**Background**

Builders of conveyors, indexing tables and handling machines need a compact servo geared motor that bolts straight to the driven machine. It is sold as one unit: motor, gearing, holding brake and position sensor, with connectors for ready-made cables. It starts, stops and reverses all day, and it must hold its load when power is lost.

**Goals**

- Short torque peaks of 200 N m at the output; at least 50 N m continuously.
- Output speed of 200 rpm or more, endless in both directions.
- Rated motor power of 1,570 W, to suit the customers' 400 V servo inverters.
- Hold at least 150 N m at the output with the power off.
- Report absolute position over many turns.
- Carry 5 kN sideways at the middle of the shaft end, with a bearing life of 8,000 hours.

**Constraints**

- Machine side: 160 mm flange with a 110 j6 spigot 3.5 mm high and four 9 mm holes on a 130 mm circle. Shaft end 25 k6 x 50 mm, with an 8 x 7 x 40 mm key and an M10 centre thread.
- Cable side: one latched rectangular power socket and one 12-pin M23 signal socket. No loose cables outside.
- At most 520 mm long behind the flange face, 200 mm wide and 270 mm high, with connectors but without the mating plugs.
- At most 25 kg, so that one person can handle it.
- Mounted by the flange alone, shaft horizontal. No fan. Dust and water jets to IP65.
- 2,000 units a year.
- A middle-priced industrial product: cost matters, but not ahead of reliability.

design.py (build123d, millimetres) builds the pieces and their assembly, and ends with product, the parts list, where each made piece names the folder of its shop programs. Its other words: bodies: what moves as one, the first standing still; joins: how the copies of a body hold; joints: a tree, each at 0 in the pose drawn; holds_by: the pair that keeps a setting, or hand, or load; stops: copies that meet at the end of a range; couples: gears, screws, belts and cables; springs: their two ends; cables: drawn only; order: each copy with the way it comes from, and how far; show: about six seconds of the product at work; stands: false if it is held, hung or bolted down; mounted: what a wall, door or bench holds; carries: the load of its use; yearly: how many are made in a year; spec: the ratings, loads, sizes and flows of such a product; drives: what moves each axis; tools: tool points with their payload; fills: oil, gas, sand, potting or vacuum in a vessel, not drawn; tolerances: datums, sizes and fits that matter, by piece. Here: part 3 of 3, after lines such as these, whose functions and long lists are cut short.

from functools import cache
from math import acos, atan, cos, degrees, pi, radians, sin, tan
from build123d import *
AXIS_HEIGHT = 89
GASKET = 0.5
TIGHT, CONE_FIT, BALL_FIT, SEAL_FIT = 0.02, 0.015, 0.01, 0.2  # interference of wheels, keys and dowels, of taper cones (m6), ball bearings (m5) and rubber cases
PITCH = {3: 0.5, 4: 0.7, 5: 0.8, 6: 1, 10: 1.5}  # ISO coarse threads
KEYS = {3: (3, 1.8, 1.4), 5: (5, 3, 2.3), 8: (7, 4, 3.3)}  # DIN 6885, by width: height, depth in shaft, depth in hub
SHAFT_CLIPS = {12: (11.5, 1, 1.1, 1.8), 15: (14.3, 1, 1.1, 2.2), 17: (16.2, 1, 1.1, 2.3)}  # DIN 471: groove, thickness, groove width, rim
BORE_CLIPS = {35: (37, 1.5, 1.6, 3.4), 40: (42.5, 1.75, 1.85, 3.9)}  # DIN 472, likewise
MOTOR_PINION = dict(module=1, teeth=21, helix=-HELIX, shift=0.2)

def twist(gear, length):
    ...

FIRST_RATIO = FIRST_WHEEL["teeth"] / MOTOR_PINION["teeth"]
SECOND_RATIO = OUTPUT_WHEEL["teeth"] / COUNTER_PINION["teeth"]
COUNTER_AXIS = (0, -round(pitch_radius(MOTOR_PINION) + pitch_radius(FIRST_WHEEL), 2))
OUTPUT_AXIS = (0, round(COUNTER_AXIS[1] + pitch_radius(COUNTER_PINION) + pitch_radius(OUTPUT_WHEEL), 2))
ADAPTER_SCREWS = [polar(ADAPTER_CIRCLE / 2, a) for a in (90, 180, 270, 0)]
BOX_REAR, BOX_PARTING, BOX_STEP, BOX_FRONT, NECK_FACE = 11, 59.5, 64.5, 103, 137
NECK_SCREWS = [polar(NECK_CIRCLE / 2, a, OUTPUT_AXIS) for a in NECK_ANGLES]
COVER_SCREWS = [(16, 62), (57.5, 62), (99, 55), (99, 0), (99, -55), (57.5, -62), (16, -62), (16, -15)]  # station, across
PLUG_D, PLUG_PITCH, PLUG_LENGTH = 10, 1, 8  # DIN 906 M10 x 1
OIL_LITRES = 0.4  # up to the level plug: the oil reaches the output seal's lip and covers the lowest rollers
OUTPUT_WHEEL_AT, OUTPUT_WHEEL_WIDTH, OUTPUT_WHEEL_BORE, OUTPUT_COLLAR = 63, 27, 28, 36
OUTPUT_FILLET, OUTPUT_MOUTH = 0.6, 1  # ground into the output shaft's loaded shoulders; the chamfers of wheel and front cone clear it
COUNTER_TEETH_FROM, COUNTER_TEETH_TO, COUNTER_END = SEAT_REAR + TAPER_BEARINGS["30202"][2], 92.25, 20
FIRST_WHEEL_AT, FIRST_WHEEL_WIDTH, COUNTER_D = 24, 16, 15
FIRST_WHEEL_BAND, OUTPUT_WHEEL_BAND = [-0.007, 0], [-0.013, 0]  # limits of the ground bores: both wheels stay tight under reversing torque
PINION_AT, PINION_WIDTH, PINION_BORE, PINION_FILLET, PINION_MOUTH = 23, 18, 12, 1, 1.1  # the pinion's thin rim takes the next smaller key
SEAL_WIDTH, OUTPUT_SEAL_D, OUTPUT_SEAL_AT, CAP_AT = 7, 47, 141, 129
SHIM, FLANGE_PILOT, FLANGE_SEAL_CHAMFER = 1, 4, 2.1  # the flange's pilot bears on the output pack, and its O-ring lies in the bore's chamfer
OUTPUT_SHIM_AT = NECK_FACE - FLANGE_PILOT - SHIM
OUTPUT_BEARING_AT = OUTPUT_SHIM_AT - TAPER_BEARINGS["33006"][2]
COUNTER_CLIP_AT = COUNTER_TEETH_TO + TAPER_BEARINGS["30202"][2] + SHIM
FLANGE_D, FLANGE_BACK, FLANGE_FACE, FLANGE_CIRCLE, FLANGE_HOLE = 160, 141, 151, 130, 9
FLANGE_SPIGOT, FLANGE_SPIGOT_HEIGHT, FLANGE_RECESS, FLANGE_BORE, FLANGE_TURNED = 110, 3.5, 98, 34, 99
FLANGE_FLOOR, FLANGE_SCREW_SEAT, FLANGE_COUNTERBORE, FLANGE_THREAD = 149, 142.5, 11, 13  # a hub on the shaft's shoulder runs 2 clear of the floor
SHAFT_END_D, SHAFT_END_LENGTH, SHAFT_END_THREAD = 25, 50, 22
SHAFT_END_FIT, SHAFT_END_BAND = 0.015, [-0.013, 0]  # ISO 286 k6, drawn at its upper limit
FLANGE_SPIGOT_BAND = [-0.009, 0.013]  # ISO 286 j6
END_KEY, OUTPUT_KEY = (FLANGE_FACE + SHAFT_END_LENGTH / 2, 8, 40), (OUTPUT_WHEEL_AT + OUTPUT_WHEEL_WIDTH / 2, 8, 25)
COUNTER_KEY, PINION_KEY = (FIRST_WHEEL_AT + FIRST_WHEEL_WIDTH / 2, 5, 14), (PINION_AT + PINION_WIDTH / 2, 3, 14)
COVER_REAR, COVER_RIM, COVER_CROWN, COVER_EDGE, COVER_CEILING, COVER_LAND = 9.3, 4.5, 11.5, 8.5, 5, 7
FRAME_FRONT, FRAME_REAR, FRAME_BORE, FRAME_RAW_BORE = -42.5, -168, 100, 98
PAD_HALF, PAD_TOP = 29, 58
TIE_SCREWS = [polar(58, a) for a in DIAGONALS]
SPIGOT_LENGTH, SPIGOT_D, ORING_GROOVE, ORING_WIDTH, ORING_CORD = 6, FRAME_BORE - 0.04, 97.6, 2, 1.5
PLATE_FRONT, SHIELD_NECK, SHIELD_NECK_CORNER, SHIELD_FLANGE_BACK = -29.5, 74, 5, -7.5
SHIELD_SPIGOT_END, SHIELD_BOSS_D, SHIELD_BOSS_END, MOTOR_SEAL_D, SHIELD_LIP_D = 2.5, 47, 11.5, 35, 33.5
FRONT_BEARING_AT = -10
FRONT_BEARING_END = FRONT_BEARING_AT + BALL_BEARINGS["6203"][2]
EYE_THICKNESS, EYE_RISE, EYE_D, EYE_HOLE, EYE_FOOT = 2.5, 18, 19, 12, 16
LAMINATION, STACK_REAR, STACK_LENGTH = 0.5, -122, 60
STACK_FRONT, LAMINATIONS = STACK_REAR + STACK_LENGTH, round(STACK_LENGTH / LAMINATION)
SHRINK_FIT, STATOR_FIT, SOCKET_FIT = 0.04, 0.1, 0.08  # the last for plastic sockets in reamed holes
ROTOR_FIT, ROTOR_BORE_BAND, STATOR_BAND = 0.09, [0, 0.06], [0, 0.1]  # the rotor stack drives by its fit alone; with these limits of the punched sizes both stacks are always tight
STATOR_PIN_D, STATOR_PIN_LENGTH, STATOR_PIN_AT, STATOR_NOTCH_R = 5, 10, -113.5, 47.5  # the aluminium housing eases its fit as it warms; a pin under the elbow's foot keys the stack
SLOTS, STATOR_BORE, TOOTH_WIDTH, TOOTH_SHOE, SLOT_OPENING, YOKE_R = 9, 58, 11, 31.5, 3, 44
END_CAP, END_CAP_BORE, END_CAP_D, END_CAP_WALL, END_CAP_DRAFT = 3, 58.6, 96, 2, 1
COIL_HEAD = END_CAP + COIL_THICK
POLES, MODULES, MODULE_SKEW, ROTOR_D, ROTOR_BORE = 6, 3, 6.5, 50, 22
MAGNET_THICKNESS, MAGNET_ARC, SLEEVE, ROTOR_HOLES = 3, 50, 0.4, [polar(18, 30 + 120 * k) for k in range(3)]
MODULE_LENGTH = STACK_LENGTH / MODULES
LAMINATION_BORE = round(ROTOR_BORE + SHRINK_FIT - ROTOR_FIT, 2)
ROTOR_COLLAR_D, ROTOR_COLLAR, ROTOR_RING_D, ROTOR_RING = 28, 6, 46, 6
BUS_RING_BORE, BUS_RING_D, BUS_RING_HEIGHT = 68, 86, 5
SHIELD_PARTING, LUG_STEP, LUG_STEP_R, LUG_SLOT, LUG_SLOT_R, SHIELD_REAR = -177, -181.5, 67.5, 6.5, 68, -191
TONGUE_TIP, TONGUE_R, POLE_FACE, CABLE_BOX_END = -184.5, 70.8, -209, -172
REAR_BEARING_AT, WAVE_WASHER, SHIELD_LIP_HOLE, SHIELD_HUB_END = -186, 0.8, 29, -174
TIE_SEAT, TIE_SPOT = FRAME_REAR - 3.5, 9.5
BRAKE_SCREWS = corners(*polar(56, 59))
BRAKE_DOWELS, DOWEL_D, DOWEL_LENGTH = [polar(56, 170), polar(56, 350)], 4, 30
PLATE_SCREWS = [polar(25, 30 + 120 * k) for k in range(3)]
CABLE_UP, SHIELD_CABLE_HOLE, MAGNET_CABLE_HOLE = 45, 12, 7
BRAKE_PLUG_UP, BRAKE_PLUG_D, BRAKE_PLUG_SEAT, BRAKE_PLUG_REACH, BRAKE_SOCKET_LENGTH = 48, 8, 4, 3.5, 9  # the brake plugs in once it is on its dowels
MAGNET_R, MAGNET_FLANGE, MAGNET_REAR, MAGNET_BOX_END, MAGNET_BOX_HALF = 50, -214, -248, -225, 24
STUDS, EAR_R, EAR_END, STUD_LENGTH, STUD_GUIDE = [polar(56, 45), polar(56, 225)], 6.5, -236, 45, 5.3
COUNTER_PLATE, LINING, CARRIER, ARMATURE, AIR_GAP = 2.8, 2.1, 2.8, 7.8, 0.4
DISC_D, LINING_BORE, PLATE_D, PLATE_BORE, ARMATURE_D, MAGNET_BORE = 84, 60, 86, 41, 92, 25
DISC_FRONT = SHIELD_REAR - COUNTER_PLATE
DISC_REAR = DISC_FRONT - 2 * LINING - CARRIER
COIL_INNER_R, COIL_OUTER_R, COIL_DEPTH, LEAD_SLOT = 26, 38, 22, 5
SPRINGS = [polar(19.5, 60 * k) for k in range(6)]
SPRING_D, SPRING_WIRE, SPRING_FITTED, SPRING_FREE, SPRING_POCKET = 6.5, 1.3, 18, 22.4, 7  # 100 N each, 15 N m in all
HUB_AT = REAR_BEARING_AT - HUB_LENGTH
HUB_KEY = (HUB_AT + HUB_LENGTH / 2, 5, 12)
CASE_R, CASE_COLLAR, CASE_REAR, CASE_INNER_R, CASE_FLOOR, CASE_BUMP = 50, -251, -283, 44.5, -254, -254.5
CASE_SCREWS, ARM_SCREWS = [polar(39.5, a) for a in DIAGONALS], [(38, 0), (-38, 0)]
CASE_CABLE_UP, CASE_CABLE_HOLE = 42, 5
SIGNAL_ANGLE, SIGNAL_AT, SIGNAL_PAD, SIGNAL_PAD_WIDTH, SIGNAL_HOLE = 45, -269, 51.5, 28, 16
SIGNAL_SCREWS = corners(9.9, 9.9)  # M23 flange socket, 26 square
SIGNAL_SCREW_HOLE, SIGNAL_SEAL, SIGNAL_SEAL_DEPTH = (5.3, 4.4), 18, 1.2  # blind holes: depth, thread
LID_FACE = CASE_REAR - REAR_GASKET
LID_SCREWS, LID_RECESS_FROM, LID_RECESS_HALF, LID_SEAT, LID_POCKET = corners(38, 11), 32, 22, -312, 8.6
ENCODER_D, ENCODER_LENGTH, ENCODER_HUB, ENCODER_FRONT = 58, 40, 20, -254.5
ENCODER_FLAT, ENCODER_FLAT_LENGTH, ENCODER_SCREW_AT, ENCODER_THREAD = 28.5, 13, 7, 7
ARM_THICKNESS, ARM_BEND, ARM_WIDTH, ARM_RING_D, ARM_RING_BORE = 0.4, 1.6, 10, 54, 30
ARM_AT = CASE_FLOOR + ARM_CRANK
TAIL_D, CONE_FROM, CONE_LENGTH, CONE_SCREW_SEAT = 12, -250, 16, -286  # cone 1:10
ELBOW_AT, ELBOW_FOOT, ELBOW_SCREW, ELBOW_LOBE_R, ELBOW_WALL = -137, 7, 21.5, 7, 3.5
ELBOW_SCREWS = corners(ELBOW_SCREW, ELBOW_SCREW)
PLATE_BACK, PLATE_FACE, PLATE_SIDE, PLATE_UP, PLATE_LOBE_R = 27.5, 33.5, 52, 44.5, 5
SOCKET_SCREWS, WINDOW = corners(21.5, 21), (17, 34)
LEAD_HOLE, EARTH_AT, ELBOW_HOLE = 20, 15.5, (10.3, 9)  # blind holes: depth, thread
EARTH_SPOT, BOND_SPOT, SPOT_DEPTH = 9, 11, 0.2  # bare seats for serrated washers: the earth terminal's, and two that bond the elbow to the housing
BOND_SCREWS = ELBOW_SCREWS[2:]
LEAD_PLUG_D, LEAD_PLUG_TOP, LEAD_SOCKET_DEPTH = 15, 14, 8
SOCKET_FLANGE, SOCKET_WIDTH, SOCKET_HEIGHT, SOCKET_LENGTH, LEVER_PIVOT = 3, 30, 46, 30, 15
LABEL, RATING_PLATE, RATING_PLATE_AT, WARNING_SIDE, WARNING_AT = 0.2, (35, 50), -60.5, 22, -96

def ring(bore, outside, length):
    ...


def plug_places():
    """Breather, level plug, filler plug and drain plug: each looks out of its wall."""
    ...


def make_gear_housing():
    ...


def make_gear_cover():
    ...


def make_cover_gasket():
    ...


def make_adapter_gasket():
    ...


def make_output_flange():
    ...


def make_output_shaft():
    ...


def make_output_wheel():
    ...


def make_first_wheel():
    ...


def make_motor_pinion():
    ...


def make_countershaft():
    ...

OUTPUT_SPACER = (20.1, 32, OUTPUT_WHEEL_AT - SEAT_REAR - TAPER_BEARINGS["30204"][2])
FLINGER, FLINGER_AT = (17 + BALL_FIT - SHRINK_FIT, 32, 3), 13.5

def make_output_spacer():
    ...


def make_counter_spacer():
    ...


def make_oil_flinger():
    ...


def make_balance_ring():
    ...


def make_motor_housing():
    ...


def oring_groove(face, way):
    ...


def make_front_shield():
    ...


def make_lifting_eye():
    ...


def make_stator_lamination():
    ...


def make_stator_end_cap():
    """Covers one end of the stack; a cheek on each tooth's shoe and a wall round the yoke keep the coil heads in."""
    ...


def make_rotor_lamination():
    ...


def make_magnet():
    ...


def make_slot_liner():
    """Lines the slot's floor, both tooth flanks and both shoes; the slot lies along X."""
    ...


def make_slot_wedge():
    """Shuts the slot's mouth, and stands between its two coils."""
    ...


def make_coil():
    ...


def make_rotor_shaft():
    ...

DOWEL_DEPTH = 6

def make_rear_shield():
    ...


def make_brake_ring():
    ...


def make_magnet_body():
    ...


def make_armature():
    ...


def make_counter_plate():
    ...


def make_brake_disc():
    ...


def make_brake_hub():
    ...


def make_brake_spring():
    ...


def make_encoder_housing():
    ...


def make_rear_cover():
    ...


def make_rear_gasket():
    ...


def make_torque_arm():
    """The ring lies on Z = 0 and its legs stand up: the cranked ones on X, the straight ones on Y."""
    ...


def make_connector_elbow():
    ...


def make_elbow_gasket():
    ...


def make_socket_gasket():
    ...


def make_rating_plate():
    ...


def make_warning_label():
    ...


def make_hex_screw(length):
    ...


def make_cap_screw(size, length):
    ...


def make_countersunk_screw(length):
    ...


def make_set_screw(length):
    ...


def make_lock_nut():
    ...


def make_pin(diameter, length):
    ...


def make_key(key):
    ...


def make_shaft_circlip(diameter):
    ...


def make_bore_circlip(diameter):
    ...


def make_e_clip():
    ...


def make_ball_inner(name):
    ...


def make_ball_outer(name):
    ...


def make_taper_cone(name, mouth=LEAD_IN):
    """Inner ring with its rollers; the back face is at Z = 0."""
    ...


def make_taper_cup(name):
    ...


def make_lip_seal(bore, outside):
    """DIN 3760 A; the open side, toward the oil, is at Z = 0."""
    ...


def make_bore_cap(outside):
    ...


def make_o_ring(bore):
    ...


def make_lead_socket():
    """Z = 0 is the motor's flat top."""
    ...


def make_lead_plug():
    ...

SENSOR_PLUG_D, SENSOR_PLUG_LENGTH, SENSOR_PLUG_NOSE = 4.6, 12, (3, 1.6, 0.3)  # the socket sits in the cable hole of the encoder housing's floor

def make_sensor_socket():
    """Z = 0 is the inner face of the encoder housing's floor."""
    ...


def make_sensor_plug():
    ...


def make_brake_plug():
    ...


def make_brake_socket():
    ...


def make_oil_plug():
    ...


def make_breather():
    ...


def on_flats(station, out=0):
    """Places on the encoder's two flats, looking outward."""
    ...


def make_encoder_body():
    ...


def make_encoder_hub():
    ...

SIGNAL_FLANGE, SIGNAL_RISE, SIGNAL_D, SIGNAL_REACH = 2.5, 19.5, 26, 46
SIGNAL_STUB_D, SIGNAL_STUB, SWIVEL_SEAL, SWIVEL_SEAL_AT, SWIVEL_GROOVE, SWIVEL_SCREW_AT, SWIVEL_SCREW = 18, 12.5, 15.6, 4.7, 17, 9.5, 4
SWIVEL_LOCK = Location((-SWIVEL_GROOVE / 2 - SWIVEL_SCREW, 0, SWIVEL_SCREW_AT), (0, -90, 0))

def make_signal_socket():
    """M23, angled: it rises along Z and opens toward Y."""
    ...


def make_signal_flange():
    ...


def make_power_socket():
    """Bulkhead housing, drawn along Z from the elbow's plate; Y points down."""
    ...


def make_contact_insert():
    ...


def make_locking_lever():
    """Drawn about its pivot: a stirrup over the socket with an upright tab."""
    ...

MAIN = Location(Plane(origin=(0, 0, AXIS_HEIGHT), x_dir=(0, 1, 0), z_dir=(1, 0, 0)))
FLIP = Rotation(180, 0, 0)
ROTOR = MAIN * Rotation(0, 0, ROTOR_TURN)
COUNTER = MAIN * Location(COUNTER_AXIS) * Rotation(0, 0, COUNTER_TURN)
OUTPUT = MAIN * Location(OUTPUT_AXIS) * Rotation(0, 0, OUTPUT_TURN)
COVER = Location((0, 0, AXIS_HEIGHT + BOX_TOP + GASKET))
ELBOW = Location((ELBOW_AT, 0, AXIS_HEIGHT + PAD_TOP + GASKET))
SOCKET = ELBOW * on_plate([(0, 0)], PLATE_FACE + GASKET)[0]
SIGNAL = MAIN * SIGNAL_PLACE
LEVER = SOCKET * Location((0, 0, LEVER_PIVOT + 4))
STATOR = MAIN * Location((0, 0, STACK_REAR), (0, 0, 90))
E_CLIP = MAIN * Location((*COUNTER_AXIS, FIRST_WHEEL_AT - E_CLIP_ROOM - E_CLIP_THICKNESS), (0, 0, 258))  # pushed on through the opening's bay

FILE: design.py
BUS_RING_AT = STACK_REAR - COIL_HEAD - BUS_RING_HEIGHT
ARMATURE_AT = DISC_REAR - ARMATURE
STUD_FROM, STUD_NUT_AT = DISC_REAR - 0.8, EAR_END - 1
WASHER, EARTH_LUG, LOCK_WASHER = {5: 1, 6: 1.6}, 0.8, 0.5


def at(station, point=(0, 0)):
    return Location((*point, station))


def keyed(key, diameter):
    return Location((diameter / 2 - KEYS[key[1]][1], 0, key[0]))


def spot(place, point=(0, 0, 0)):
    return [round(v, 3) for v in (place * Location(point)).position]


if __name__ == "__main__":
    stator_lamination, rotor_lamination, magnet = make_stator_lamination(), make_rotor_lamination(), make_magnet()
    coil, liner, wedge, end_cap = make_coil(), make_slot_liner(), make_slot_wedge(), make_stator_end_cap()
    spring, o_ring, plug = make_brake_spring(), make_o_ring(ORING_GROOVE), make_oil_plug()
    lining, counter_cone, counter_cup = ring(LINING_BORE, DISC_D, LINING), make_taper_cone("30202"), make_taper_cup("30202")
    teeth = [STATOR * Rotation(0, 0, 360 * k / SLOTS) for k in range(SLOTS)]
    slots = [place * at(-END_CAP) * Rotation(0, 0, 180 / SLOTS) for place in teeth]
    modules = [ROTOR * at(STACK_REAR + k * MODULE_LENGTH) * Rotation(0, 0, k * MODULE_SKEW) for k in range(MODULES)]
    counter_seats = [COUNTER * at(COUNTER_TEETH_FROM) * FLIP, COUNTER * at(COUNTER_TEETH_TO)]
    output_rear, output_front = OUTPUT * at(OUTPUT_WHEEL_AT - OUTPUT_SPACER[2]) * FLIP, OUTPUT * at(OUTPUT_BEARING_AT)
    adapter_seats = [MAIN * at(SHIELD_FLANGE_BACK, p) * FLIP for p in ADAPTER_SCREWS]
    elbow_seats = [ELBOW * at(ELBOW_FOOT - SPOT_DEPTH * (p in BOND_SCREWS), p) for p in ELBOW_SCREWS]
    earth_seat = ELBOW * at(-GASKET - SPOT_DEPTH, (0, EARTH_AT))
    breather, *plugs = [MAIN * place * at(1) for place in plug_places()]
    assembly = Compound(children=[
        MAIN * make_gear_housing(),  # Gear housing-1
        COVER * at(-GASKET) * make_cover_gasket(),  # Cover gasket-1
        COVER * make_gear_cover(),  # Gear cover-1
        *[COVER * at(COVER_RIM, p) * make_hex_screw(16) for p in COVER_SCREWS],  # Cover screw
        breather * make_breather(),  # Breather-1
        *[place * plug for place in plugs],  # Oil plug
        MAIN * Location(OUTPUT_AXIS) * make_output_flange(),  # Output flange-1
        *[MAIN * at(FLANGE_SCREW_SEAT, p) * make_cap_screw(6, 16) for p in NECK_SCREWS],  # Flange screw
        OUTPUT * make_output_shaft(),  # Output shaft-1
        OUTPUT * at(OUTPUT_WHEEL_AT) * make_output_wheel(),  # Output wheel-1
        OUTPUT * at(OUTPUT_WHEEL_AT - OUTPUT_SPACER[2]) * make_output_spacer(),  # Output spacer-1
        OUTPUT * keyed(OUTPUT_KEY, OUTPUT_WHEEL_BORE) * make_key(OUTPUT_KEY),  # Output wheel key-1
        OUTPUT * keyed(END_KEY, SHAFT_END_D) * make_key(END_KEY),  # Shaft end key-1
        output_rear * make_taper_cone("30204"),  # Output rear cone-1
        output_rear * make_taper_cup("30204"),  # Output rear cup-1
        output_front * make_taper_cone("33006", OUTPUT_MOUTH),  # Output front cone-1
        output_front * make_taper_cup("33006"),  # Output front cup-1
        OUTPUT * at(OUTPUT_SHIM_AT) * ring(45, 54.9, SHIM),  # Output shim-1
        OUTPUT * at(NECK_FACE - 0.4 * ORING_CORD) * make_o_ring(54.9),  # Flange O-ring-1
        OUTPUT * at(OUTPUT_SEAL_AT) * make_lip_seal(30, OUTPUT_SEAL_D),  # Output seal-1
        COUNTER * make_countershaft(),  # Countershaft-1
        COUNTER * at(FIRST_WHEEL_AT) * make_first_wheel(),  # First wheel-1

        COUNTER * at(FIRST_WHEEL_AT + FIRST_WHEEL_WIDTH) * make_counter_spacer(),  # Counter spacer-1
        COUNTER * keyed(COUNTER_KEY, COUNTER_D) * make_key(COUNTER_KEY),  # First wheel key-1
        E_CLIP * make_e_clip(),  # First wheel clip-1
        *[place * counter_cone for place in counter_seats],  # Counter cone
        *[place * counter_cup for place in counter_seats],  # Counter cup
        COUNTER * at(COUNTER_CLIP_AT - SHIM) * ring(25, 34.9, SHIM),  # Counter shim-1
        COUNTER * at(COUNTER_CLIP_AT) * make_bore_circlip(35),  # Counter circlip-1
        COUNTER * at(CAP_AT) * make_bore_cap(35),  # Bore cap-1
        MAIN * at(-GASKET) * make_adapter_gasket(),  # Adapter gasket-1
        MAIN * make_front_shield(),  # Front shield-1
        MAIN * at(SHIELD_FLANGE_BACK - EYE_THICKNESS, ADAPTER_SCREWS[0]) * make_lifting_eye(),  # Lifting eye-1
        *[place * ring(6.4, 12, WASHER[6]) for place in adapter_seats[1:]],  # Adapter washer
        *[place * at(WASHER[6] if k else EYE_THICKNESS) * make_hex_screw(16) for k, place in enumerate(adapter_seats)],  # Adapter screw
        ROTOR * at(FRONT_BEARING_AT) * make_ball_inner("6203"),  # Front bearing inner-1
        ROTOR * at(FRONT_BEARING_AT) * make_ball_outer("6203"),  # Front bearing outer-1
        MAIN * at(FRONT_BEARING_AT - BORE_CLIPS[40][1]) * make_bore_circlip(40),  # Shield circlip-1
        ROTOR * at(FRONT_BEARING_END) * make_shaft_circlip(17),  # Circlip 17-1
        MAIN * at(SHIELD_BOSS_END) * FLIP * make_lip_seal(17, MOTOR_SEAL_D),  # Motor seal-1
        ROTOR * at(FLINGER_AT) * make_oil_flinger(),  # Oil flinger-1
        ROTOR * at(PINION_AT) * make_motor_pinion(),  # Motor pinion-1
        ROTOR * keyed(PINION_KEY, PINION_BORE) * make_key(PINION_KEY),  # Pinion key-1
        ROTOR * at(PINION_AT + PINION_WIDTH) * make_shaft_circlip(PINION_BORE),  # Circlip 12-1
        ROTOR * make_rotor_shaft(),  # Rotor shaft-1
        *[module * at(k * LAMINATION) * rotor_lamination for module in modules for k in range(LAMINATIONS // MODULES)],  # Rotor lamination
        *[module * Rotation(0, 0, 360 * k / POLES) * magnet for module in modules for k in range(POLES)],  # Magnet
        ROTOR * at(STACK_REAR) * ring(ROTOR_D + 2 * MAGNET_THICKNESS, ROTOR_D + 2 * (MAGNET_THICKNESS + SLEEVE), STACK_LENGTH),  # Rotor sleeve-1
        ROTOR * at(STACK_REAR - ROTOR_RING) * make_balance_ring(),  # Balance ring-1
        MAIN * make_motor_housing(),  # Motor housing-1
        *[STATOR * at(k * LAMINATION) * stator_lamination for k in range(LAMINATIONS)],  # Stator lamination
        Location((STATOR_PIN_AT, 0, AXIS_HEIGHT + STATOR_NOTCH_R + 0.2)) * make_pin(STATOR_PIN_D, STATOR_PIN_LENGTH),  # Stator pin-1
        *[place * end_cap for place in (STATOR * FLIP, STATOR * at(STACK_LENGTH))],  # Stator end cap
        *[place * liner for place in slots],  # Slot liner
        *[place * wedge for place in slots],  # Slot wedge
        *[place * coil for place in teeth],  # Coil
        MAIN * at(BUS_RING_AT) * ring(BUS_RING_BORE, BUS_RING_D, BUS_RING_HEIGHT),  # Connection ring-1
        *[MAIN * at(oring_groove(face, way) + ORING_WIDTH / 2) * o_ring for face, way in ((FRAME_FRONT, -1), (FRAME_REAR, 1))],  # Housing O-ring
        ROTOR * at(REAR_BEARING_AT) * make_ball_inner("6202"),  # Rear bearing inner-1
        ROTOR * at(REAR_BEARING_AT) * make_ball_outer("6202"),  # Rear bearing outer-1
        MAIN * at(REAR_BEARING_AT - WAVE_WASHER) * ring(SHIELD_LIP_HOLE, 34.5, WAVE_WASHER),  # Wave washer-1
        MAIN * make_rear_shield(),  # Rear shield-1
        *[MAIN * at(TIE_SEAT, p) * FLIP * ring(5.2, 8.9, WASHER[5]) for p in TIE_SCREWS],  # Sealing washer
        *[MAIN * at(TIE_SEAT - WASHER[5], p) * FLIP * make_cap_screw(5, 140) for p in TIE_SCREWS],  # Tie screw
        MAIN * Location((0, BRAKE_PLUG_UP)) * make_brake_socket(),  # Brake socket-1
        MAIN * at(DISC_FRONT) * make_counter_plate(),  # Counter plate-1
        *[MAIN * at(DISC_FRONT + 0.14, p) * FLIP * make_countersunk_screw(10) for p in PLATE_SCREWS],  # Plate screw
        ROTOR * at(HUB_AT) * make_brake_hub(),  # Brake hub-1
        ROTOR * keyed(HUB_KEY, 15) * make_key(HUB_KEY),  # Hub key-1
        ROTOR * at(HUB_AT - 1) * make_shaft_circlip(15),  # Circlip 15-1
        ROTOR * at(DISC_REAR + LINING) * make_brake_disc(),  # Brake disc-1
        *[ROTOR * at(station) * lining for station in (DISC_FRONT - LINING, DISC_REAR)],  # Brake lining
        MAIN * make_brake_ring(),  # Brake ring-1
        *[MAIN * at(SHIELD_REAR + DOWEL_DEPTH - DOWEL_LENGTH, p) * make_pin(DOWEL_D, DOWEL_LENGTH) for p in BRAKE_DOWELS],  # Brake dowel
        MAIN * at(ARMATURE_AT) * make_armature(),  # Armature-1
        *[MAIN * at(STUD_FROM - STUD_LENGTH, p) * make_pin(5, STUD_LENGTH) for p in STUDS],  # Brake stud
        *[MAIN * at(STUD_NUT_AT, p) * FLIP * make_lock_nut() for p in STUDS],  # Stud nut
        *[MAIN * at(ARMATURE_AT - SPRING_FITTED, p) * spring for p in SPRINGS],  # Brake spring
        MAIN * at(POLE_FACE - COIL_DEPTH) * ring(2 * COIL_INNER_R + 0.2, 2 * COIL_OUTER_R - 0.2, COIL_DEPTH - 1),  # Brake coil-1
        MAIN * make_magnet_body(),  # Magnet body-1
        *[MAIN * at(POLE_FACE - ORING_WIDTH + ORING_CORD / 2, p) * make_o_ring(5) for p in STUDS],  # Stud O-ring
        MAIN * Location((0, BRAKE_PLUG_UP)) * make_brake_plug(),  # Brake plug-1
        *[MAIN * at(MAGNET_FLANGE, p) * FLIP * make_cap_screw(5, 35) for p in BRAKE_SCREWS],  # Brake screw
        MAIN * make_encoder_housing(),  # Encoder housing-1
        *[MAIN * at(CASE_FLOOR, p) * FLIP * make_cap_screw(4, 12) for p in CASE_SCREWS],  # Case screw
        MAIN * at(ARM_AT) * FLIP * make_torque_arm(),  # Torque arm-1
        *[MAIN * at(CASE_FLOOR - ARM_THICKNESS, p) * FLIP * make_cap_screw(3, 6) for p in ARM_SCREWS],  # Arm screw
        *[MAIN * place * make_cap_screw(3, 6) for place in on_flats(ENCODER_FRONT - ENCODER_SCREW_AT, ARM_THICKNESS)],  # Arm screw
        MAIN * at(ENCODER_FRONT) * make_encoder_body(),  # Encoder body-1
        ROTOR * make_encoder_hub(),  # Encoder hub-1
        ROTOR * at(CONE_SCREW_SEAT) * FLIP * make_cap_screw(5, 30),  # Cone screw-1
        SIGNAL * at(SIGNAL_SEAL_DEPTH / 2) * make_o_ring(SIGNAL_SEAL),  # Signal O-ring-1
        SIGNAL * make_signal_flange(),  # Signal flange-1
        SIGNAL * at(SWIVEL_SEAL_AT) * make_o_ring(SWIVEL_SEAL),  # Swivel O-ring-1
        SIGNAL * make_signal_socket(),  # Signal socket-1
        SIGNAL * SWIVEL_LOCK * make_set_screw(SWIVEL_SCREW),  # Swivel screw-1
        MAIN * at(CASE_FLOOR, (0, CASE_CABLE_UP)) * make_sensor_socket(),  # Sensor socket-1
        MAIN * at(CASE_FLOOR, (0, CASE_CABLE_UP)) * make_sensor_plug(),  # Sensor plug-1
        *[SIGNAL * at(SIGNAL_FLANGE, p) * make_cap_screw(3, 6) for p in SIGNAL_SCREWS],  # Signal screw
        MAIN * at(LID_FACE) * make_rear_gasket(),  # Rear gasket-1
        MAIN * make_rear_cover(),  # Rear cover-1
        *[MAIN * at(LID_SEAT, p) * FLIP * make_cap_screw(4, 40) for p in LID_SCREWS],  # Rear cover screw
        ELBOW * at(-GASKET) * make_elbow_gasket(),  # Elbow gasket-1
        ELBOW * make_connector_elbow(),  # Connector elbow-1
        *[place * ring(5.3, 10, WASHER[5]) for place in elbow_seats],  # Elbow washer
        *[place * at(WASHER[5]) * make_cap_screw(5, 16) for place in elbow_seats],  # Elbow screw
        ELBOW * at(-GASKET) * make_lead_socket(),  # Lead socket-1
        ELBOW * at(-GASKET) * make_lead_plug(),  # Lead plug-1
        *[earth_seat * at(rise) * ring(4.3, 8, LOCK_WASHER) for rise in (0, LOCK_WASHER + EARTH_LUG)],  # Earth washer
        earth_seat * at(LOCK_WASHER) * ring(4.3, 8, EARTH_LUG),  # Earth lug-1
        earth_seat * at(EARTH_LUG + 2 * LOCK_WASHER) * make_cap_screw(4, 10),  # Earth screw-1
        SOCKET * at(-GASKET) * make_socket_gasket(),  # Socket gasket-1
        SOCKET * make_power_socket(),  # Power socket-1
        SOCKET * make_contact_insert(),  # Contact insert-1
        LEVER * make_locking_lever(),  # Locking lever-1
        *[SOCKET * at(SOCKET_FLANGE, p) * make_cap_screw(4, 8) for p in SOCKET_SCREWS],  # Socket screw
        Location((RATING_PLATE_AT, 0, AXIS_HEIGHT + PAD_TOP)) * make_rating_plate(),  # Rating plate-1
        Location((WARNING_AT, 0, AXIS_HEIGHT + PAD_TOP)) * make_warning_label(),  # Warning label-1
    ])

GREY, STEEL = "#a4a7a4 paint", "steel"
# Flat rubber gaskets are drawn as cut, and their screws squeeze them by about a fifth
MADE = {
    "Gear housing": ("cast iron", GREY), "Gear cover": ("aluminium A380", GREY), "Output flange": ("cast iron", GREY), "Front shield": ("cast iron", GREY),
    "Cover gasket": ("card", "dark grey card"), "Adapter gasket": ("card", "dark grey card"), "Elbow gasket": ("rubber NBR", "black rubber"),
    "Rear gasket": ("rubber NBR", "black rubber"), "Socket gasket": ("rubber NBR", "black rubber"),
    "Output shaft": ("alloy steel 42CrMo4", STEEL), "Rotor shaft": ("alloy steel 42CrMo4", STEEL),
    **{name: ("case-hardening steel 16MnCr5", STEEL) for name in ("Output wheel", "Countershaft", "First wheel", "Motor pinion")},
    **{name: ("free-cutting steel 11SMnPb30", STEEL) for name in ("Output spacer", "Counter spacer", "Oil flinger", "Balance ring")},
    "Lifting eye": ("structural steel S355", GREY), "Motor housing": ("aluminium 6063-T6", GREY),
    "Stator lamination": ("electrical steel M400-50A", STEEL), "Rotor lamination": ("electrical steel M400-50A", STEEL),
    **{name: ("aluminium A380", GREY) for name in ("Rear shield", "Brake ring", "Encoder housing", "Rear cover", "Connector elbow")},
    "Magnet body": ("cast steel", GREY), "Armature": ("mild steel S235", "blackened steel"), "Counter plate": ("steel C45", "blackened steel"),
    "Brake disc": ("stainless steel 304", "stainless steel"), "Brake hub": ("steel C45", STEEL), "Brake spring": ("spring steel", STEEL),
    "Torque arm": ("stainless spring steel 301", "stainless steel"), "Rating plate": ("PET", "#e9e0a8 plastic"), "Warning label": ("PET", "#f0bd14 plastic"),
    "Stator end cap": ("PBT-GF30 V0", "black plastic"),
}
STANDARD = {
    "Flange screw": "ISO4762 M6x16", "Plate screw": "ISO10642 M3x10", "Brake dowel": "ISO2338 4x30", "Case screw": "ISO4762 M4x12",
    "Arm screw": "ISO4762 M3x6", "Cone screw": "ISO4762 M5x30", "Signal screw": "ISO4762 M3x6", "Earth screw": "ISO4762 M4x10",
    "Stator pin": "ISO2338 5x10", "Swivel screw": "ISO4026 M3x4", "First wheel clip": "DIN6799 12",
    "Housing O-ring": "ORING 97.6x1.5", "Stud O-ring": "ORING 5x1.5", "Signal O-ring": "ORING 18x1.5", "Swivel O-ring": "ORING 15.6x1.5", "Flange O-ring": "ORING 54.9x1.5",
}
PAINTED_OVER = {
    "Cover screw": "ISO4017 M6x16", "Adapter screw": "ISO4017 M6x16", "Adapter washer": "ISO7089 M6", "Stud nut": "ISO7040 M5", "Brake screw": "ISO4762 M5x35",
    "Rear cover screw": "ISO4762 M4x40", "Elbow screw": "ISO4762 M5x16", "Socket screw": "ISO4762 M4x8",
}


def thread(male, size, start, end, pitch=None, point=(0, 0)):
    return {"male": male, "d": size, "pitch": pitch or PITCH[size], "from": [*point, start], "to": [*point, end]}


def cross_thread(place, size, length):
    return {**thread(False, size, 0, 0), "from": spot(place), "to": spot(place, (0, 0, -length))}


def steel(name, **more):
    return {"bought": name, "material": "steel", "finish": STEEL, **more}


def clip(name):
    return {"bought": name, "material": "spring steel", "finish": "blackened steel", "flexible": True}


def rubber(name, grams):
    return {"bought": name, "material": "rubber NBR", "finish": "black rubber", "grams": grams}


ENCODER = "multi-turn absolute sine/cosine encoder 58, hollow cone shaft 1:10, 7-12 V 0.08 A"
POWER_SOCKET = "rectangular power socket with locking lever and insert of 6 pins, earth pin bonded to the shell, 500 V 25 A, IP65"
BRAKE_CONNECTOR = "keyed round plug and socket, 4 poles, 60 V 4 A"
LEAD_CONNECTOR = "keyed latching plug and panel socket for a hole of 20, 5 poles, 500 V 16 A"
SENSOR_CONNECTOR = "keyed latching wire-to-wire plug and socket, 2 poles, 30 V 1 A"
BOUGHT = {
    **{f"{name} bearing {half}": steel(f"deep-groove ball bearing {number}-2Z C3", grams=grams) for name, number, both in
       (("Front", "6203", (28, 37)), ("Rear", "6202", (19, 26))) for half, grams in zip(("inner", "outer"), both)},
    "Tie screw": steel("motor tie bolt M5 x 140, hexagon socket head", threads=[thread(True, 5, -118, -140)]),
    **{f"{name} {half}": steel(f"taper roller bearing {number}", grams=grams) for name, number, both in
       (("Output rear", "30204", (80, 45)), ("Output front", "33006", (133, 72)), ("Counter", "30202", (35, 20))) for half, grams in zip(("cone", "cup"), both)},
    **{name: steel(f"parallel key DIN 6885 A {key[1]} x {KEYS[key[1]][0]} x {key[2]}") for name, key in
       (("Output wheel key", OUTPUT_KEY), ("Shaft end key", END_KEY), ("First wheel key", COUNTER_KEY), ("Pinion key", PINION_KEY), ("Hub key", HUB_KEY))},
    **{f"Circlip {d}": clip(f"circlip DIN 471 {d} x 1") for d in SHAFT_CLIPS},
    **{name: clip(f"circlip DIN 472 {d} x {BORE_CLIPS[d][1]}") for name, d in (("Counter circlip", 35), ("Shield circlip", 40))},
    "Output shim": steel("shim pack DIN 988 45 x 55, picked from 0.3 to 1.5 in steps of 0.05"), "Counter shim": steel("shim pack DIN 988 25 x 35, picked from 0.3 to 1.5 in steps of 0.05"),
    "Output seal": rubber("shaft seal DIN 3760 A 30 x 47 x 7 NBR", 12), "Motor seal": rubber("shaft seal DIN 3760 A 17 x 35 x 7 NBR", 8),
    "Bore cap": rubber("closing cap 35 x 7, NBR on steel", 9),
    "Oil plug": steel("screw plug DIN 906 M10 x 1", finish=GREY, threads=[thread(True, PLUG_D, 0, -PLUG_LENGTH, PLUG_PITCH)]),
    "Breather": {"bought": "breather valve M10 x 1", "material": "brass", "finish": "brass", "threads": [thread(True, PLUG_D, 0, -PLUG_LENGTH - 1, PLUG_PITCH)]},
    "Magnet": {"bought": "NdFeB arc magnet N38SH, R28 x 3 x 20, 50 degrees", "material": "steel", "finish": "nickel", "grams": 10.3},
    "Rotor sleeve": {"bought": "glass-fibre banding tape, resin impregnated", "material": "FR4", "finish": "#c9c08e plastic", "grams": 8},
    **{name: {"bought": f"aramid slot insulating paper 0.4, class F, {form}", "material": "card", "finish": "#e8e2cf plastic", "flexible": True}
       for name, form in (("Slot liner", "creased to a U"), ("Slot wedge", "folded double to a T"))},
    "Coil": {"bought": "enamelled copper wire 0.71, class F, 78 turns, 400 V 3.3 A motor winding", "material": "copper", "finish": "copper", "grams": 49},
    "Connection ring": {"bought": "stator connection ring, three phases and star point, 400 V 13 A, with KTY84 winding sensor", "material": "PA6-GF30 V0", "finish": "black plastic", "grams": 22},
    "Wave washer": {"bought": "wave spring washer for ball bearing 35, 29 x 34.5, 2.5 free, 90 N", "material": "spring steel", "finish": "blackened steel", "flexible": True, "grams": 1},
    "Brake lining": {"bought": "friction lining ring 84 x 60, bonded and ground to 2.1", "material": "bakelite", "finish": "#4a3f35 plastic", "grams": 10},
    "Brake stud": steel("stud DIN 938 M5 x 40", finish=GREY, threads=[thread(True, 5, STUD_LENGTH, STUD_LENGTH - 7), thread(True, 5, 0, 16)]),
    "Brake coil": {"bought": "potted brake solenoid coil 24 V 24 W", "material": "copper", "finish": "#8a4a22 plastic", "grams": 290},
    "Encoder body": {"bought": ENCODER, "material": "aluminium", "finish": "black plastic", "grams": 190,
                     "threads": [cross_thread(place, 3, ENCODER_THREAD) for place in on_flats(-ENCODER_SCREW_AT)]},
    "Encoder hub": steel(ENCODER, grams=70),
    "Signal flange": {"bought": "square flange 26 for M23 swivel sockets, plain stub 18", "material": "zinc", "finish": "nickel"},
    "Signal socket": {"bought": "M23 angled swivel socket, 12 pins", "material": "zinc", "finish": "nickel", "grams": 85, "threads": [cross_thread(SWIVEL_LOCK, 3, SWIVEL_SCREW)]},
    "Power socket": {"bought": POWER_SOCKET, "material": "aluminium", "finish": GREY, "grams": 55},
    "Locking lever": steel(POWER_SOCKET, finish=GREY, grams=16),
    "Contact insert": {"bought": POWER_SOCKET, "material": "PC V0", "finish": "dark grey plastic", "grams": 30},
    **{f"{name} {half}": {"bought": unit, "material": "PA6-GF30 V0", "finish": "black plastic"}
       for name, unit in (("Brake", BRAKE_CONNECTOR), ("Lead", LEAD_CONNECTOR), ("Sensor", SENSOR_CONNECTOR)) for half in ("plug", "socket")},
    "Sealing washer": {"bought": "sealing ring DIN 7603 A 5 x 9 x 1", "material": "copper", "finish": "copper"},
    "Elbow washer": steel("serrated lock washer DIN 6798 A 5.3", finish=GREY), "Earth washer": steel("serrated lock washer DIN 6798 A 4.3"),
    "Earth lug": {"bought": "ring terminal M4, 1.5 mm2", "material": "copper", "finish": "tin"},
}
FORWARD, BACK, UP, FAR = [1, 0, 0], [-1, 0, 0], [0, 0, 1], [0, 1, 0]
PER_MODULE = LAMINATIONS // MODULES


def copies(name, count, first=1):
    return [f"{name}-{k}" for k in range(first, first + count)]


def one(*names):
    return [f"{name}-1" for name in names]


def put(names, way=None, travel=30, **more):
    return {"put": [names] if isinstance(names, str) else names, **({"from": way, "travel": travel} if way else {}), **more}


def group(name, *steps):
    return {"group": name, "steps": list(steps)}


def way_of(place, local=(0, 0, 1)):
    return [round(b - a, 4) for a, b in zip(place.position, (place * Location(local)).position)]


def stack(names, way):
    return [put(names[0]), *[put(name, way, 2) for name in names[1:]]]


def point(station, up, across=0):
    return [station, across, round(AXIS_HEIGHT + up, 2)]


def held(size, station, diameter):
    """The limits of a bore or a seat on a piece's axis."""
    return {"features": [{"at": [0, 0, station], "d": round(diameter, 3), "size": size}]}


def lead(diameter, colour, *points):
    return {"d": diameter, "finish": f"{colour} plastic", "through": [["frame", p, way] for p, way in points]}


STATOR_SHEETS, ROTOR_SHEETS, MAGNETS = copies("Stator lamination", LAMINATIONS), copies("Rotor lamination", LAMINATIONS), copies("Magnet", MODULES * POLES)
MODULE_SHEETS = [ROTOR_SHEETS[k * PER_MODULE:(k + 1) * PER_MODULE] for k in range(MODULES)]
ROTOR_KEY_WAY, COUNTER_KEY_WAY, OUTPUT_KEY_WAY = (way_of(place, (1, 0, 0)) for place in (ROTOR, COUNTER, OUTPUT))
SIGNAL_WAY = way_of(SIGNAL)
END_CAPS, LINERS, WEDGES, COILS = copies("Stator end cap", 2), copies("Slot liner", SLOTS), copies("Slot wedge", SLOTS), copies("Coil", SLOTS)
RATIO = FIRST_RATIO * SECOND_RATIO
MOTOR_TORQUE, MOTOR_PEAK, MOTOR_RPM, EFFICIENCY, SHAFT_LOAD = 5, 16.6, 3000, 0.97, 5000
PIN_UP, PIN_BACK = PAD_TOP + GASKET + PLATE_UP, PLATE_FACE + GASKET + 1
PHASES, BRAKE_LEADS = [("black", -4, 10), ("blue", 0, 0), ("red", 4, -10)], [("yellow", -1, 10), ("white", 1, 0)]  # colour, across, height of the pin

ORDER = [
    group("stator", *stack(STATOR_SHEETS, FORWARD), put(END_CAPS[0], BACK, 10), put(END_CAPS[1], FORWARD, 10), put(LINERS, FORWARD, 80),
          *[put(name, in_place="wound") for name in COILS], put(WEDGES, FORWARD, 80), put("Connection ring-1", BACK, 10)),
    group("wound frame", put("Motor housing-1"), put("@stator", FORWARD, 105), put("Stator pin-1", UP, 15), put("Lead socket-1", UP, 15)),
    *[group(f"module {k + 1}", *stack(sheets, FORWARD),
            *[put(MAGNETS[k * POLES + n], way_of(ROTOR * Rotation(0, 0, k * MODULE_SKEW + 360 * n / POLES + MAGNET_ARC / 2), (1, 0, 0)), 10) for n in range(POLES)])
      for k, sheets in enumerate(MODULE_SHEETS)],
    group("rotor", put("Rotor shaft-1"), *[put(f"@module {k}", BACK, 210) for k in range(MODULES, 0, -1)], put("Balance ring-1", BACK, 150), put("Rotor sleeve-1", in_place="wound"),
          put(one("Rear bearing inner", "Rear bearing outer"), BACK, 95)),
    group("front end", put("Front shield-1"), put(one("Front bearing inner", "Front bearing outer"), BACK, 55), put("Shield circlip-1", BACK, 45)),
    group("rear end", put("Rear shield-1"), put(copies("Brake dowel", 2), BACK, 15), put("Housing O-ring-2", FORWARD, 10), put("Wave washer-1", FORWARD, 30)),
    group("lined disc", put("Brake disc-1"), put("Brake lining-1", FORWARD, 5), put("Brake lining-2", BACK, 5)),
    group("studded armature", put("Armature-1"), put(copies("Brake stud", 2), BACK, 10)),
    group("brake magnet", put("Magnet body-1"), put("Brake coil-1", FORWARD), put("Brake plug-1", FORWARD, 10), put(copies("Stud O-ring", 2), FORWARD, 5), put(copies("Brake spring", 6), FORWARD),
          put("@studded armature", FORWARD, 45), put(copies("Stud nut", 2), BACK, 15)),
    group("encoder case", put("Encoder housing-1"), put("Sensor socket-1", FORWARD, 10)),
    group("encoder", put(one("Encoder body", "Encoder hub")), put("Torque arm-1", FORWARD, 15), put("Arm screw-3", UP, 10), put("Arm screw-4", [0, 0, -1], 10)),
    group("signal flange", put("Signal flange-1"), put("Swivel O-ring-1", SIGNAL_WAY, 12)),
    group("socket", put(one("Power socket", "Locking lever", "Contact insert")), put("Socket gasket-1", [0, -1, 0], 5)),
    group("power connector", put("Connector elbow-1"), put("@socket", FAR, 15), put(copies("Socket screw", 4), FAR, 40)),
    # The motor is built up on its shaft, so that no pressing force passes the balls. The shaft's tail stands on the anvil for the front bearing (by a sleeve on its inner ring),
    # the flinger and the pinion, and a ring backs the shield for the seal. Its nose stands on the anvil for the brake hub, with the frame hanging free and steadied from the side
    group("motor", put("@rotor"), put("@front end", FORWARD, 100),
          put("Circlip 17-1", FORWARD, 45), put("Motor seal-1", FORWARD, 45), put("Oil flinger-1", FORWARD, 35), put("Pinion key-1", ROTOR_KEY_WAY, 10), put("Motor pinion-1", FORWARD, 25),
          put("Circlip 12-1", FORWARD, 10), put("Housing O-ring-1", BACK, 230), put("@wound frame", BACK, 230),
          put("@rear end", BACK, 110), put(copies("Sealing washer", 4), BACK, 25), put(copies("Tie screw", 4), BACK, 165),
          put("Brake socket-1", BACK, 15), put("Counter plate-1", BACK, 80), put(copies("Plate screw", 3), BACK, 15), put("Hub key-1", ROTOR_KEY_WAY, 3.5, path=[[round(3.5 * v, 3) for v in ROTOR_KEY_WAY], [-90, 0, 0]]),
          put("Brake hub-1", BACK, 85), put("Circlip 15-1", BACK, 70), put("@lined disc", BACK, 80), put("Brake ring-1", BACK, 85),
          put("@brake magnet", BACK, 70), put(copies("Brake screw", 4), BACK, 75),
          put("@encoder case", BACK, 30), put(copies("Case screw", 4), BACK, 45), put("@encoder", BACK, 45), put("Cone screw-1", BACK, 45), put(copies("Arm screw", 2), BACK, 50),
          put("Signal O-ring-1", SIGNAL_WAY, 10), put("@signal flange", SIGNAL_WAY, 20), put(copies("Signal screw", 4), SIGNAL_WAY, 20), put("Signal socket-1", SIGNAL_WAY, 20),
          put("Swivel screw-1", BACK, 10), put("Sensor plug-1", BACK, 35),
          put("Rear gasket-1", BACK, 20), put("Rear cover-1", BACK, 20), put(copies("Rear cover screw", 4), BACK, 50),
          put("Elbow gasket-1", UP, 10), put("Earth washer-1", UP, 10), put("Earth lug-1", UP, 10), put("Earth washer-2", UP, 10), put("Earth screw-1", UP, 20), put("Lead plug-1", UP, 15),
          put("@power connector", UP, 25), put(copies("Elbow washer", 4), UP, 70), put(copies("Elbow screw", 4), UP, 85), put(one("Rating plate", "Warning label"), UP, 10)),
    group("countershaft", put("Countershaft-1"), put(one("Counter cone", "Counter cup"), BACK, 40), put("Counter spacer-1", BACK, 30), put("First wheel key-1", COUNTER_KEY_WAY, 10),
          put(["Counter cone-2", "Counter cup-2"], FORWARD, 15)),
    group("output shaft", put("Output shaft-1"), put("Output wheel key-1", OUTPUT_KEY_WAY, 10), put(one("Output front cone", "Output front cup"), FORWARD, 100)),
    *[group(f"adapter screw {k + 1}", put(f"Adapter screw-{k + 1}"), put(under, FORWARD, 20)) for k, under in enumerate(["Lifting eye-1", *copies("Adapter washer", 3)])],
    group("flange", put("Output flange-1"), put("Output seal-1", FORWARD, 20), put("Flange O-ring-1", BACK, 10)),
    # The first wheel goes in at 150 C, a sliding fit, on a forked nest that clocks its keyway by the teeth and backs it against the rear wall, through the opening's bay
    put("Gear housing-1"), put("First wheel-1", UP, 145), put("@countershaft", FORWARD, 120), put("First wheel clip-1", way_of(E_CLIP, (-1, 0, 0)), 110),
    put("Counter shim-1", FORWARD, 40), put("Counter circlip-1", FORWARD, 40), put("Bore cap-1", FORWARD, 15),
    # The output wheel goes in likewise. A mandrel through the input hole centres cone, spacer and wheel, and its sleeve backs the cone, so that no force passes the rollers
    put(one("Output rear cone", "Output rear cup"), FORWARD, 100), put("Output spacer-1", FORWARD, 85), put("Output wheel-1", UP, 100), put("@output shaft", FORWARD, 100),
    put("Output shim-1", FORWARD, 85), put("@flange", FORWARD, 75), put(copies("Flange screw", 6), FORWARD, 35),
    put("Shaft end key-1", OUTPUT_KEY_WAY, 10), put("Adapter gasket-1", BACK, 10),
    put("@motor", BACK, 50, lead=round(360 / twist(MOTOR_PINION, 1), 2), at=point(0, 0)),
    *[put(f"@adapter screw {k + 1}", path=[[-15.2 if k else -14, 0, 0], [0, round(0.6 * y), round(0.6 * z)]]) for k, (y, z) in enumerate(ADAPTER_SCREWS)],
    *[put(name, way_of(MAIN * place), 15) for name, place in zip(["Breather-1", *copies("Oil plug", 3)], plug_places())],
    put("Cover gasket-1", UP, 20), put("Gear cover-1", UP, 20), put(copies("Cover screw", 8), UP, 25),
]

# Supply, all from the servo inverter's cabinet, which holds the fuses and the current limit, and is left out:
#   400 V three-phase, 3.3 A at standstill and 13 A peak: power socket pins U, V, W, three 1.5 mm2 leads, lead plug and socket, connection ring, nine coils in star
#   protective earth: power socket, 1.5 mm2 lead, ring terminal and earth screw on a bare seat of the motor housing; the elbow by two screws on bare seats, the socket's shell by its earth pin
#   24 V, 1 A from the brake controller, doubled for 0.15 s to pull in across a worn gap: power socket, two 0.5 mm2 leads, lead plug and socket, brake socket and plug, brake coil
#   7-12 V, 0.08 A from the inverter's encoder input: signal socket, eight-core lead, encoder
#   winding sensor to the inverter's temperature input: signal socket, twin lead, sensor plug and socket, brake plug and socket, connection ring
#   The stop button acts on the inverter, which takes away the torque and the 24 V, so that the springs apply the brake.
CABLES = [
    *[lead(2.6, colour, (point(BUS_RING_AT + 2.5, BUS_RING_D / 2 - 0.2, across), UP), (point(BUS_RING_AT + 2.5, PAD_TOP - LEAD_SOCKET_DEPTH, across), UP)) for colour, across, _ in PHASES],
    *[lead(2.6, colour, (point(ELBOW_AT + 3, PAD_TOP + LEAD_PLUG_TOP, across), UP), (point(ELBOW_AT + 4.5, PIN_UP + rise - 10, across - rise / 2), UP),
           (point(ELBOW_AT + 4.5, PIN_UP + rise, 14), FAR), (point(ELBOW_AT + 4.5, PIN_UP + rise, PIN_BACK), FAR)) for colour, across, rise in PHASES],
    lead(2.6, "#8cb428", (point(ELBOW_AT - 4.6, PAD_TOP + 1, EARTH_AT), UP), (point(ELBOW_AT - 4.5, PIN_UP - 20, EARTH_AT), UP), (point(ELBOW_AT - 4.5, PIN_UP - 10, PIN_BACK), FAR)),
    *[lead(1.6, colour, (point(POLE_FACE - 9, COIL_OUTER_R - 0.2, across), UP), (point(POLE_FACE - BRAKE_PLUG_SEAT, CABLE_UP + 0.5, across), FORWARD)) for colour, across in (("yellow", -1.6), ("white", 1.6))],
    *[lead(1.6, colour, (point(SHIELD_REAR + BRAKE_SOCKET_LENGTH, CABLE_UP, across), FORWARD), (point(SHIELD_HUB_END, 41.5, across), [0.9, 0, -0.3]), (point(ELBOW_AT - 14, 41, across), FORWARD),
           (point(ELBOW_AT - 4.5, PAD_TOP - LEAD_SOCKET_DEPTH, 2 * across), UP)) for colour, across, _ in BRAKE_LEADS],
    *[lead(1.6, colour, (point(ELBOW_AT - 4.5, PAD_TOP + LEAD_PLUG_TOP, 2 * across), UP), (point(ELBOW_AT - 4.5, PIN_UP + rise - 10, 2 * across - rise / 2 - 3), UP),
           (point(ELBOW_AT - 4.5, PIN_UP + rise, 10), FAR), (point(ELBOW_AT - 4.5, PIN_UP + rise, PIN_BACK), FAR)) for colour, across, rise in BRAKE_LEADS],
    lead(1.6, "grey", (point(BUS_RING_AT, 39, 4), BACK), (point(SHIELD_HUB_END, 41.5, 3), [-0.9, 0, 0.3]), (point(SHIELD_REAR + BRAKE_SOCKET_LENGTH, CABLE_UP + 0.5, 2.8), BACK)),
    lead(1.6, "grey", (point(POLE_FACE - BRAKE_PLUG_SEAT, CABLE_UP + 2), BACK), (point(POLE_FACE - 14, CABLE_UP + 1.5), BACK), (point(MAGNET_REAR - 0.5, CASE_CABLE_UP + 1), BACK)),
    lead(1.6, "grey", (point(CASE_FLOOR - SENSOR_PLUG_LENGTH, CASE_CABLE_UP), BACK), (point(SIGNAL_AT - 7, 39, 6), FAR), (point(SIGNAL_AT + 2, 31, 17), [0.3, 0.9, -0.3]),
         (spot(SIGNAL, (2, 0, -6)), SIGNAL_WAY), (spot(SIGNAL, (2, 0, SIGNAL_STUB + 1)), SIGNAL_WAY)),
    lead(3, "black", (point(ENCODER_FRONT - ENCODER_LENGTH - 2, ENCODER_D / 2 - 5), UP), (point(ENCODER_FRONT - ENCODER_LENGTH + 6, 34, 2), [0.9, 0.4, 0]), (point(CASE_REAR + 3, 34, 9), [0.7, 0.7, -0.1]), (spot(SIGNAL, (-2.5, 0, -7)), SIGNAL_WAY), (spot(SIGNAL, (-2.5, 0, SIGNAL_STUB + 1)), SIGNAL_WAY)),
]

product = {
    "name": "Inline helical servo gearmotor with brake and encoder",
    "yearly": 2000,
    "pieces": {**{name: {"folder": name.lower().replace(" ", "_"), "material": material, "finish": finish} for name, (material, finish) in MADE.items()},
               **{name: {"bought": size} for name, size in STANDARD.items()},
               **{name: {"bought": size, "finish": GREY} for name, size in PAINTED_OVER.items()}, **BOUGHT},
    # The lined disc floats along the hub's teeth by half the air gap, and is listed with the rotor
    "bodies": {
        "frame": ["Gear housing-1"],
        "output": one("Output shaft", "Output wheel", "Output spacer", "Output wheel key", "Shaft end key", "Output rear cone", "Output front cone"),
        "countershaft": one("Countershaft", "First wheel", "Counter spacer", "First wheel key", "First wheel clip") + copies("Counter cone", 2),
        "rotor": one("Rotor shaft", "Rotor sleeve", "Balance ring", "Front bearing inner", "Rear bearing inner", "Circlip 17", "Circlip 15", "Circlip 12", "Oil flinger", "Motor pinion", "Pinion key",
                     "Brake hub", "Hub key", "Brake disc", "Encoder hub", "Cone screw") + copies("Brake lining", 2) + ROTOR_SHEETS + MAGNETS,
        "armature": ["Armature-1"] + copies("Brake stud", 2) + copies("Stud nut", 2),
        "lever": ["Locking lever-1"],
    },
    # Screws are class 12.9 (socket) and 8.8 (hexagon). The cone screw, plate screws, studs and screws of motor and brake have locking compound in their threads, and the
    # bare faces between rear shield, brake ring, magnet body and encoder housing have liquid sealant; neither is drawn or listed
    # Magnets and liners are bonded along the whole stack, and are listed against one sheet of it
    "joins": [
        *[[a, b, "glue"] for sheets in (STATOR_SHEETS, *MODULE_SHEETS) for a, b in zip(sheets, sheets[1:])],  # bonding varnish
        *[[sheet, "Motor housing-1", "press"] for sheet in STATOR_SHEETS], *[[sheet, "Rotor shaft-1", "press"] for sheet in ROTOR_SHEETS],
        *[[name, MODULE_SHEETS[k // POLES][PER_MODULE // 2], "glue"] for k, name in enumerate(MAGNETS)], *[[name, "Rotor sleeve-1", "glue"] for name in MAGNETS],
        [END_CAPS[0], STATOR_SHEETS[0], "glue"], [END_CAPS[1], STATOR_SHEETS[-1], "glue"],  # impregnating resin, as for the liners
        *[[liner, other, "glue"] for liner, *inside in zip(LINERS, COILS, WEDGES) for other in (STATOR_SHEETS[0], *inside)],
        *[[name, "Connection ring-1", "solder"] for name in COILS],
        *[[name, "Rotor shaft-1", "press"] for name in one("Balance ring", "Front bearing inner", "Rear bearing inner", "Oil flinger", "Motor pinion", "Brake hub")],
        *[[name, "Output shaft-1", "press"] for name in one("Output wheel", "Output rear cone", "Output front cone", "Shaft end key")],
        *[[name, "Countershaft-1", "press"] for name in ["First wheel-1", *copies("Counter cone", 2)]],
        ["Output seal-1", "Output flange-1", "press"], ["Bore cap-1", "Gear housing-1", "press"],
        ["Motor seal-1", "Front shield-1", "press"], *[[name, "Rear shield-1", "press"] for name in copies("Brake dowel", 2)],
        *[[a, f"{b}-1", "snap"] for a, b in (("First wheel clip-1", "Countershaft"), ("Circlip 15-1", "Rotor shaft"), ("Circlip 17-1", "Rotor shaft"), ("Circlip 12-1", "Rotor shaft"),
                                             ("Shield circlip-1", "Front shield"), ("Counter circlip-1", "Gear housing"))],
        *[[name, "Brake disc-1", "glue"] for name in copies("Brake lining", 2)], *[[name, "Magnet body-1", "glue"] for name in one("Brake coil", "Brake plug")],
        ["Brake socket-1", "Rear shield-1", "glue"], *[[name, "Motor housing-1", "press"] for name in one("Lead socket", "Stator pin")], ["Sensor socket-1", "Encoder housing-1", "press"],
        *[[name, "Motor housing-1", "glue"] for name in one("Rating plate", "Warning label")],
    ],
    "joints": [
        {"name": "output", "type": "hinge", "on": "frame", "moves": "output", "at": point(FLANGE_FACE, OUTPUT_AXIS[1]), "axis": FORWARD},
        {"name": "countershaft", "type": "hinge", "on": "frame", "moves": "countershaft", "at": point(COUNTER_TEETH_FROM, COUNTER_AXIS[1]), "axis": FORWARD},
        {"name": "rotor", "type": "hinge", "on": "frame", "moves": "rotor", "at": point(FRONT_BEARING_AT, 0), "axis": FORWARD},
        # The coil's field draws the armature back and the springs return it; this is no axis of the controller, and has no drive
        {"name": "brake", "type": "slide", "on": "frame", "moves": "armature", "at": point(ARMATURE_AT, 0), "axis": BACK, "range": [0, AIR_GAP]},
        {"name": "plug lever", "type": "hinge", "on": "frame", "moves": "lever", "at": spot(LEVER), "axis": BACK, "range": [0, 60], "holds_by": one("Locking lever", "Power socket")},
    ],
    "stops": [{"joint": "brake", "at": 0, "between": ["Armature-1", "Brake lining-2"]}, {"joint": "brake", "at": AIR_GAP, "between": ["Armature-1", "Magnet body-1"]}],
    # Power flows from the rotor to the output; the couples are listed from the controlled axis backward
    "couples": [{"follows": "countershaft", "drive": "output", "ratio": -SECOND_RATIO, "between": one("Countershaft", "Output wheel")},
                {"follows": "rotor", "drive": "countershaft", "ratio": -FIRST_RATIO, "between": one("Motor pinion", "First wheel")}],
    "springs": [{"copy": f"Brake spring-{k + 1}", "from": ["frame", point(ARMATURE_AT - SPRING_FITTED, up, across)], "to": ["armature", point(ARMATURE_AT, up, across)]} for k, (across, up) in enumerate(SPRINGS)],
    "drives": [{"joint": "output", "by": ["Coil-1", "Magnet-1"], "rated": round(MOTOR_TORQUE * RATIO * EFFICIENCY), "peak": round(MOTOR_PEAK * RATIO * EFFICIENCY), "speed": round(6 * MOTOR_RPM / RATIO), "brake": True}],
    "tools": [{"on": "Output shaft-1", "at": point(END_KEY[0], OUTPUT_AXIS[1]), "payload_kg": SHAFT_LOAD / 10}],
    "carries": [{"on": ["Output shaft-1"], "newtons": SHAFT_LOAD}],
    "fills": [{"in": "Gear housing-1", "of": "mineral gear oil ISO VG 220", "litres": OIL_LITRES}],
    "tolerances": {
        "Rotor lamination": held(ROTOR_BORE_BAND, LAMINATION / 2, LAMINATION_BORE),
        "Balance ring": held("H7", ROTOR_RING / 2, ROTOR_BORE),
        "Oil flinger": held("H7", FLINGER[2] / 2, FLINGER[0]),
        "Stator lamination": held(STATOR_BAND, LAMINATION / 2, FRAME_BORE + STATOR_FIT),
        "Motor housing": held("H7", STACK_REAR + STACK_LENGTH / 2, FRAME_BORE),
        "Countershaft": held("h5", FIRST_WHEEL_AT + FIRST_WHEEL_WIDTH, COUNTER_D + CONE_FIT),
        "First wheel": held(FIRST_WHEEL_BAND, FIRST_WHEEL_WIDTH / 2, COUNTER_D),
        "Output wheel": held(OUTPUT_WHEEL_BAND, OUTPUT_WHEEL_WIDTH / 2, OUTPUT_WHEEL_BORE),
        "Output shaft": held(SHAFT_END_BAND, END_KEY[0], SHAFT_END_D + SHAFT_END_FIT),
        "Output flange": held(FLANGE_SPIGOT_BAND, FLANGE_FACE + FLANGE_SPIGOT_HEIGHT / 2, FLANGE_SPIGOT),
    },
    "cables": CABLES,
    "order": ORDER,
    "show": [{"move": {"brake": AIR_GAP}, "seconds": 0.4}, {"move": {"output": 360}, "seconds": 3}, {"move": {"output": 180}, "seconds": 2}, {"move": {"brake": 0}, "seconds": 0.4}],
    "stands": False, "mounted": ["Output flange-1"],
    "spec": {"grams": 22000, "volts": 400, "watts": 1570, "ip": 65, "mates": [["Output flange-1", "PCD 130"]],  # mass estimated, without oil: short motor with brake 12 kg, small gear unit 10 kg
             "loads": [{"joint": "output", "newton_metres": 200}]},
}
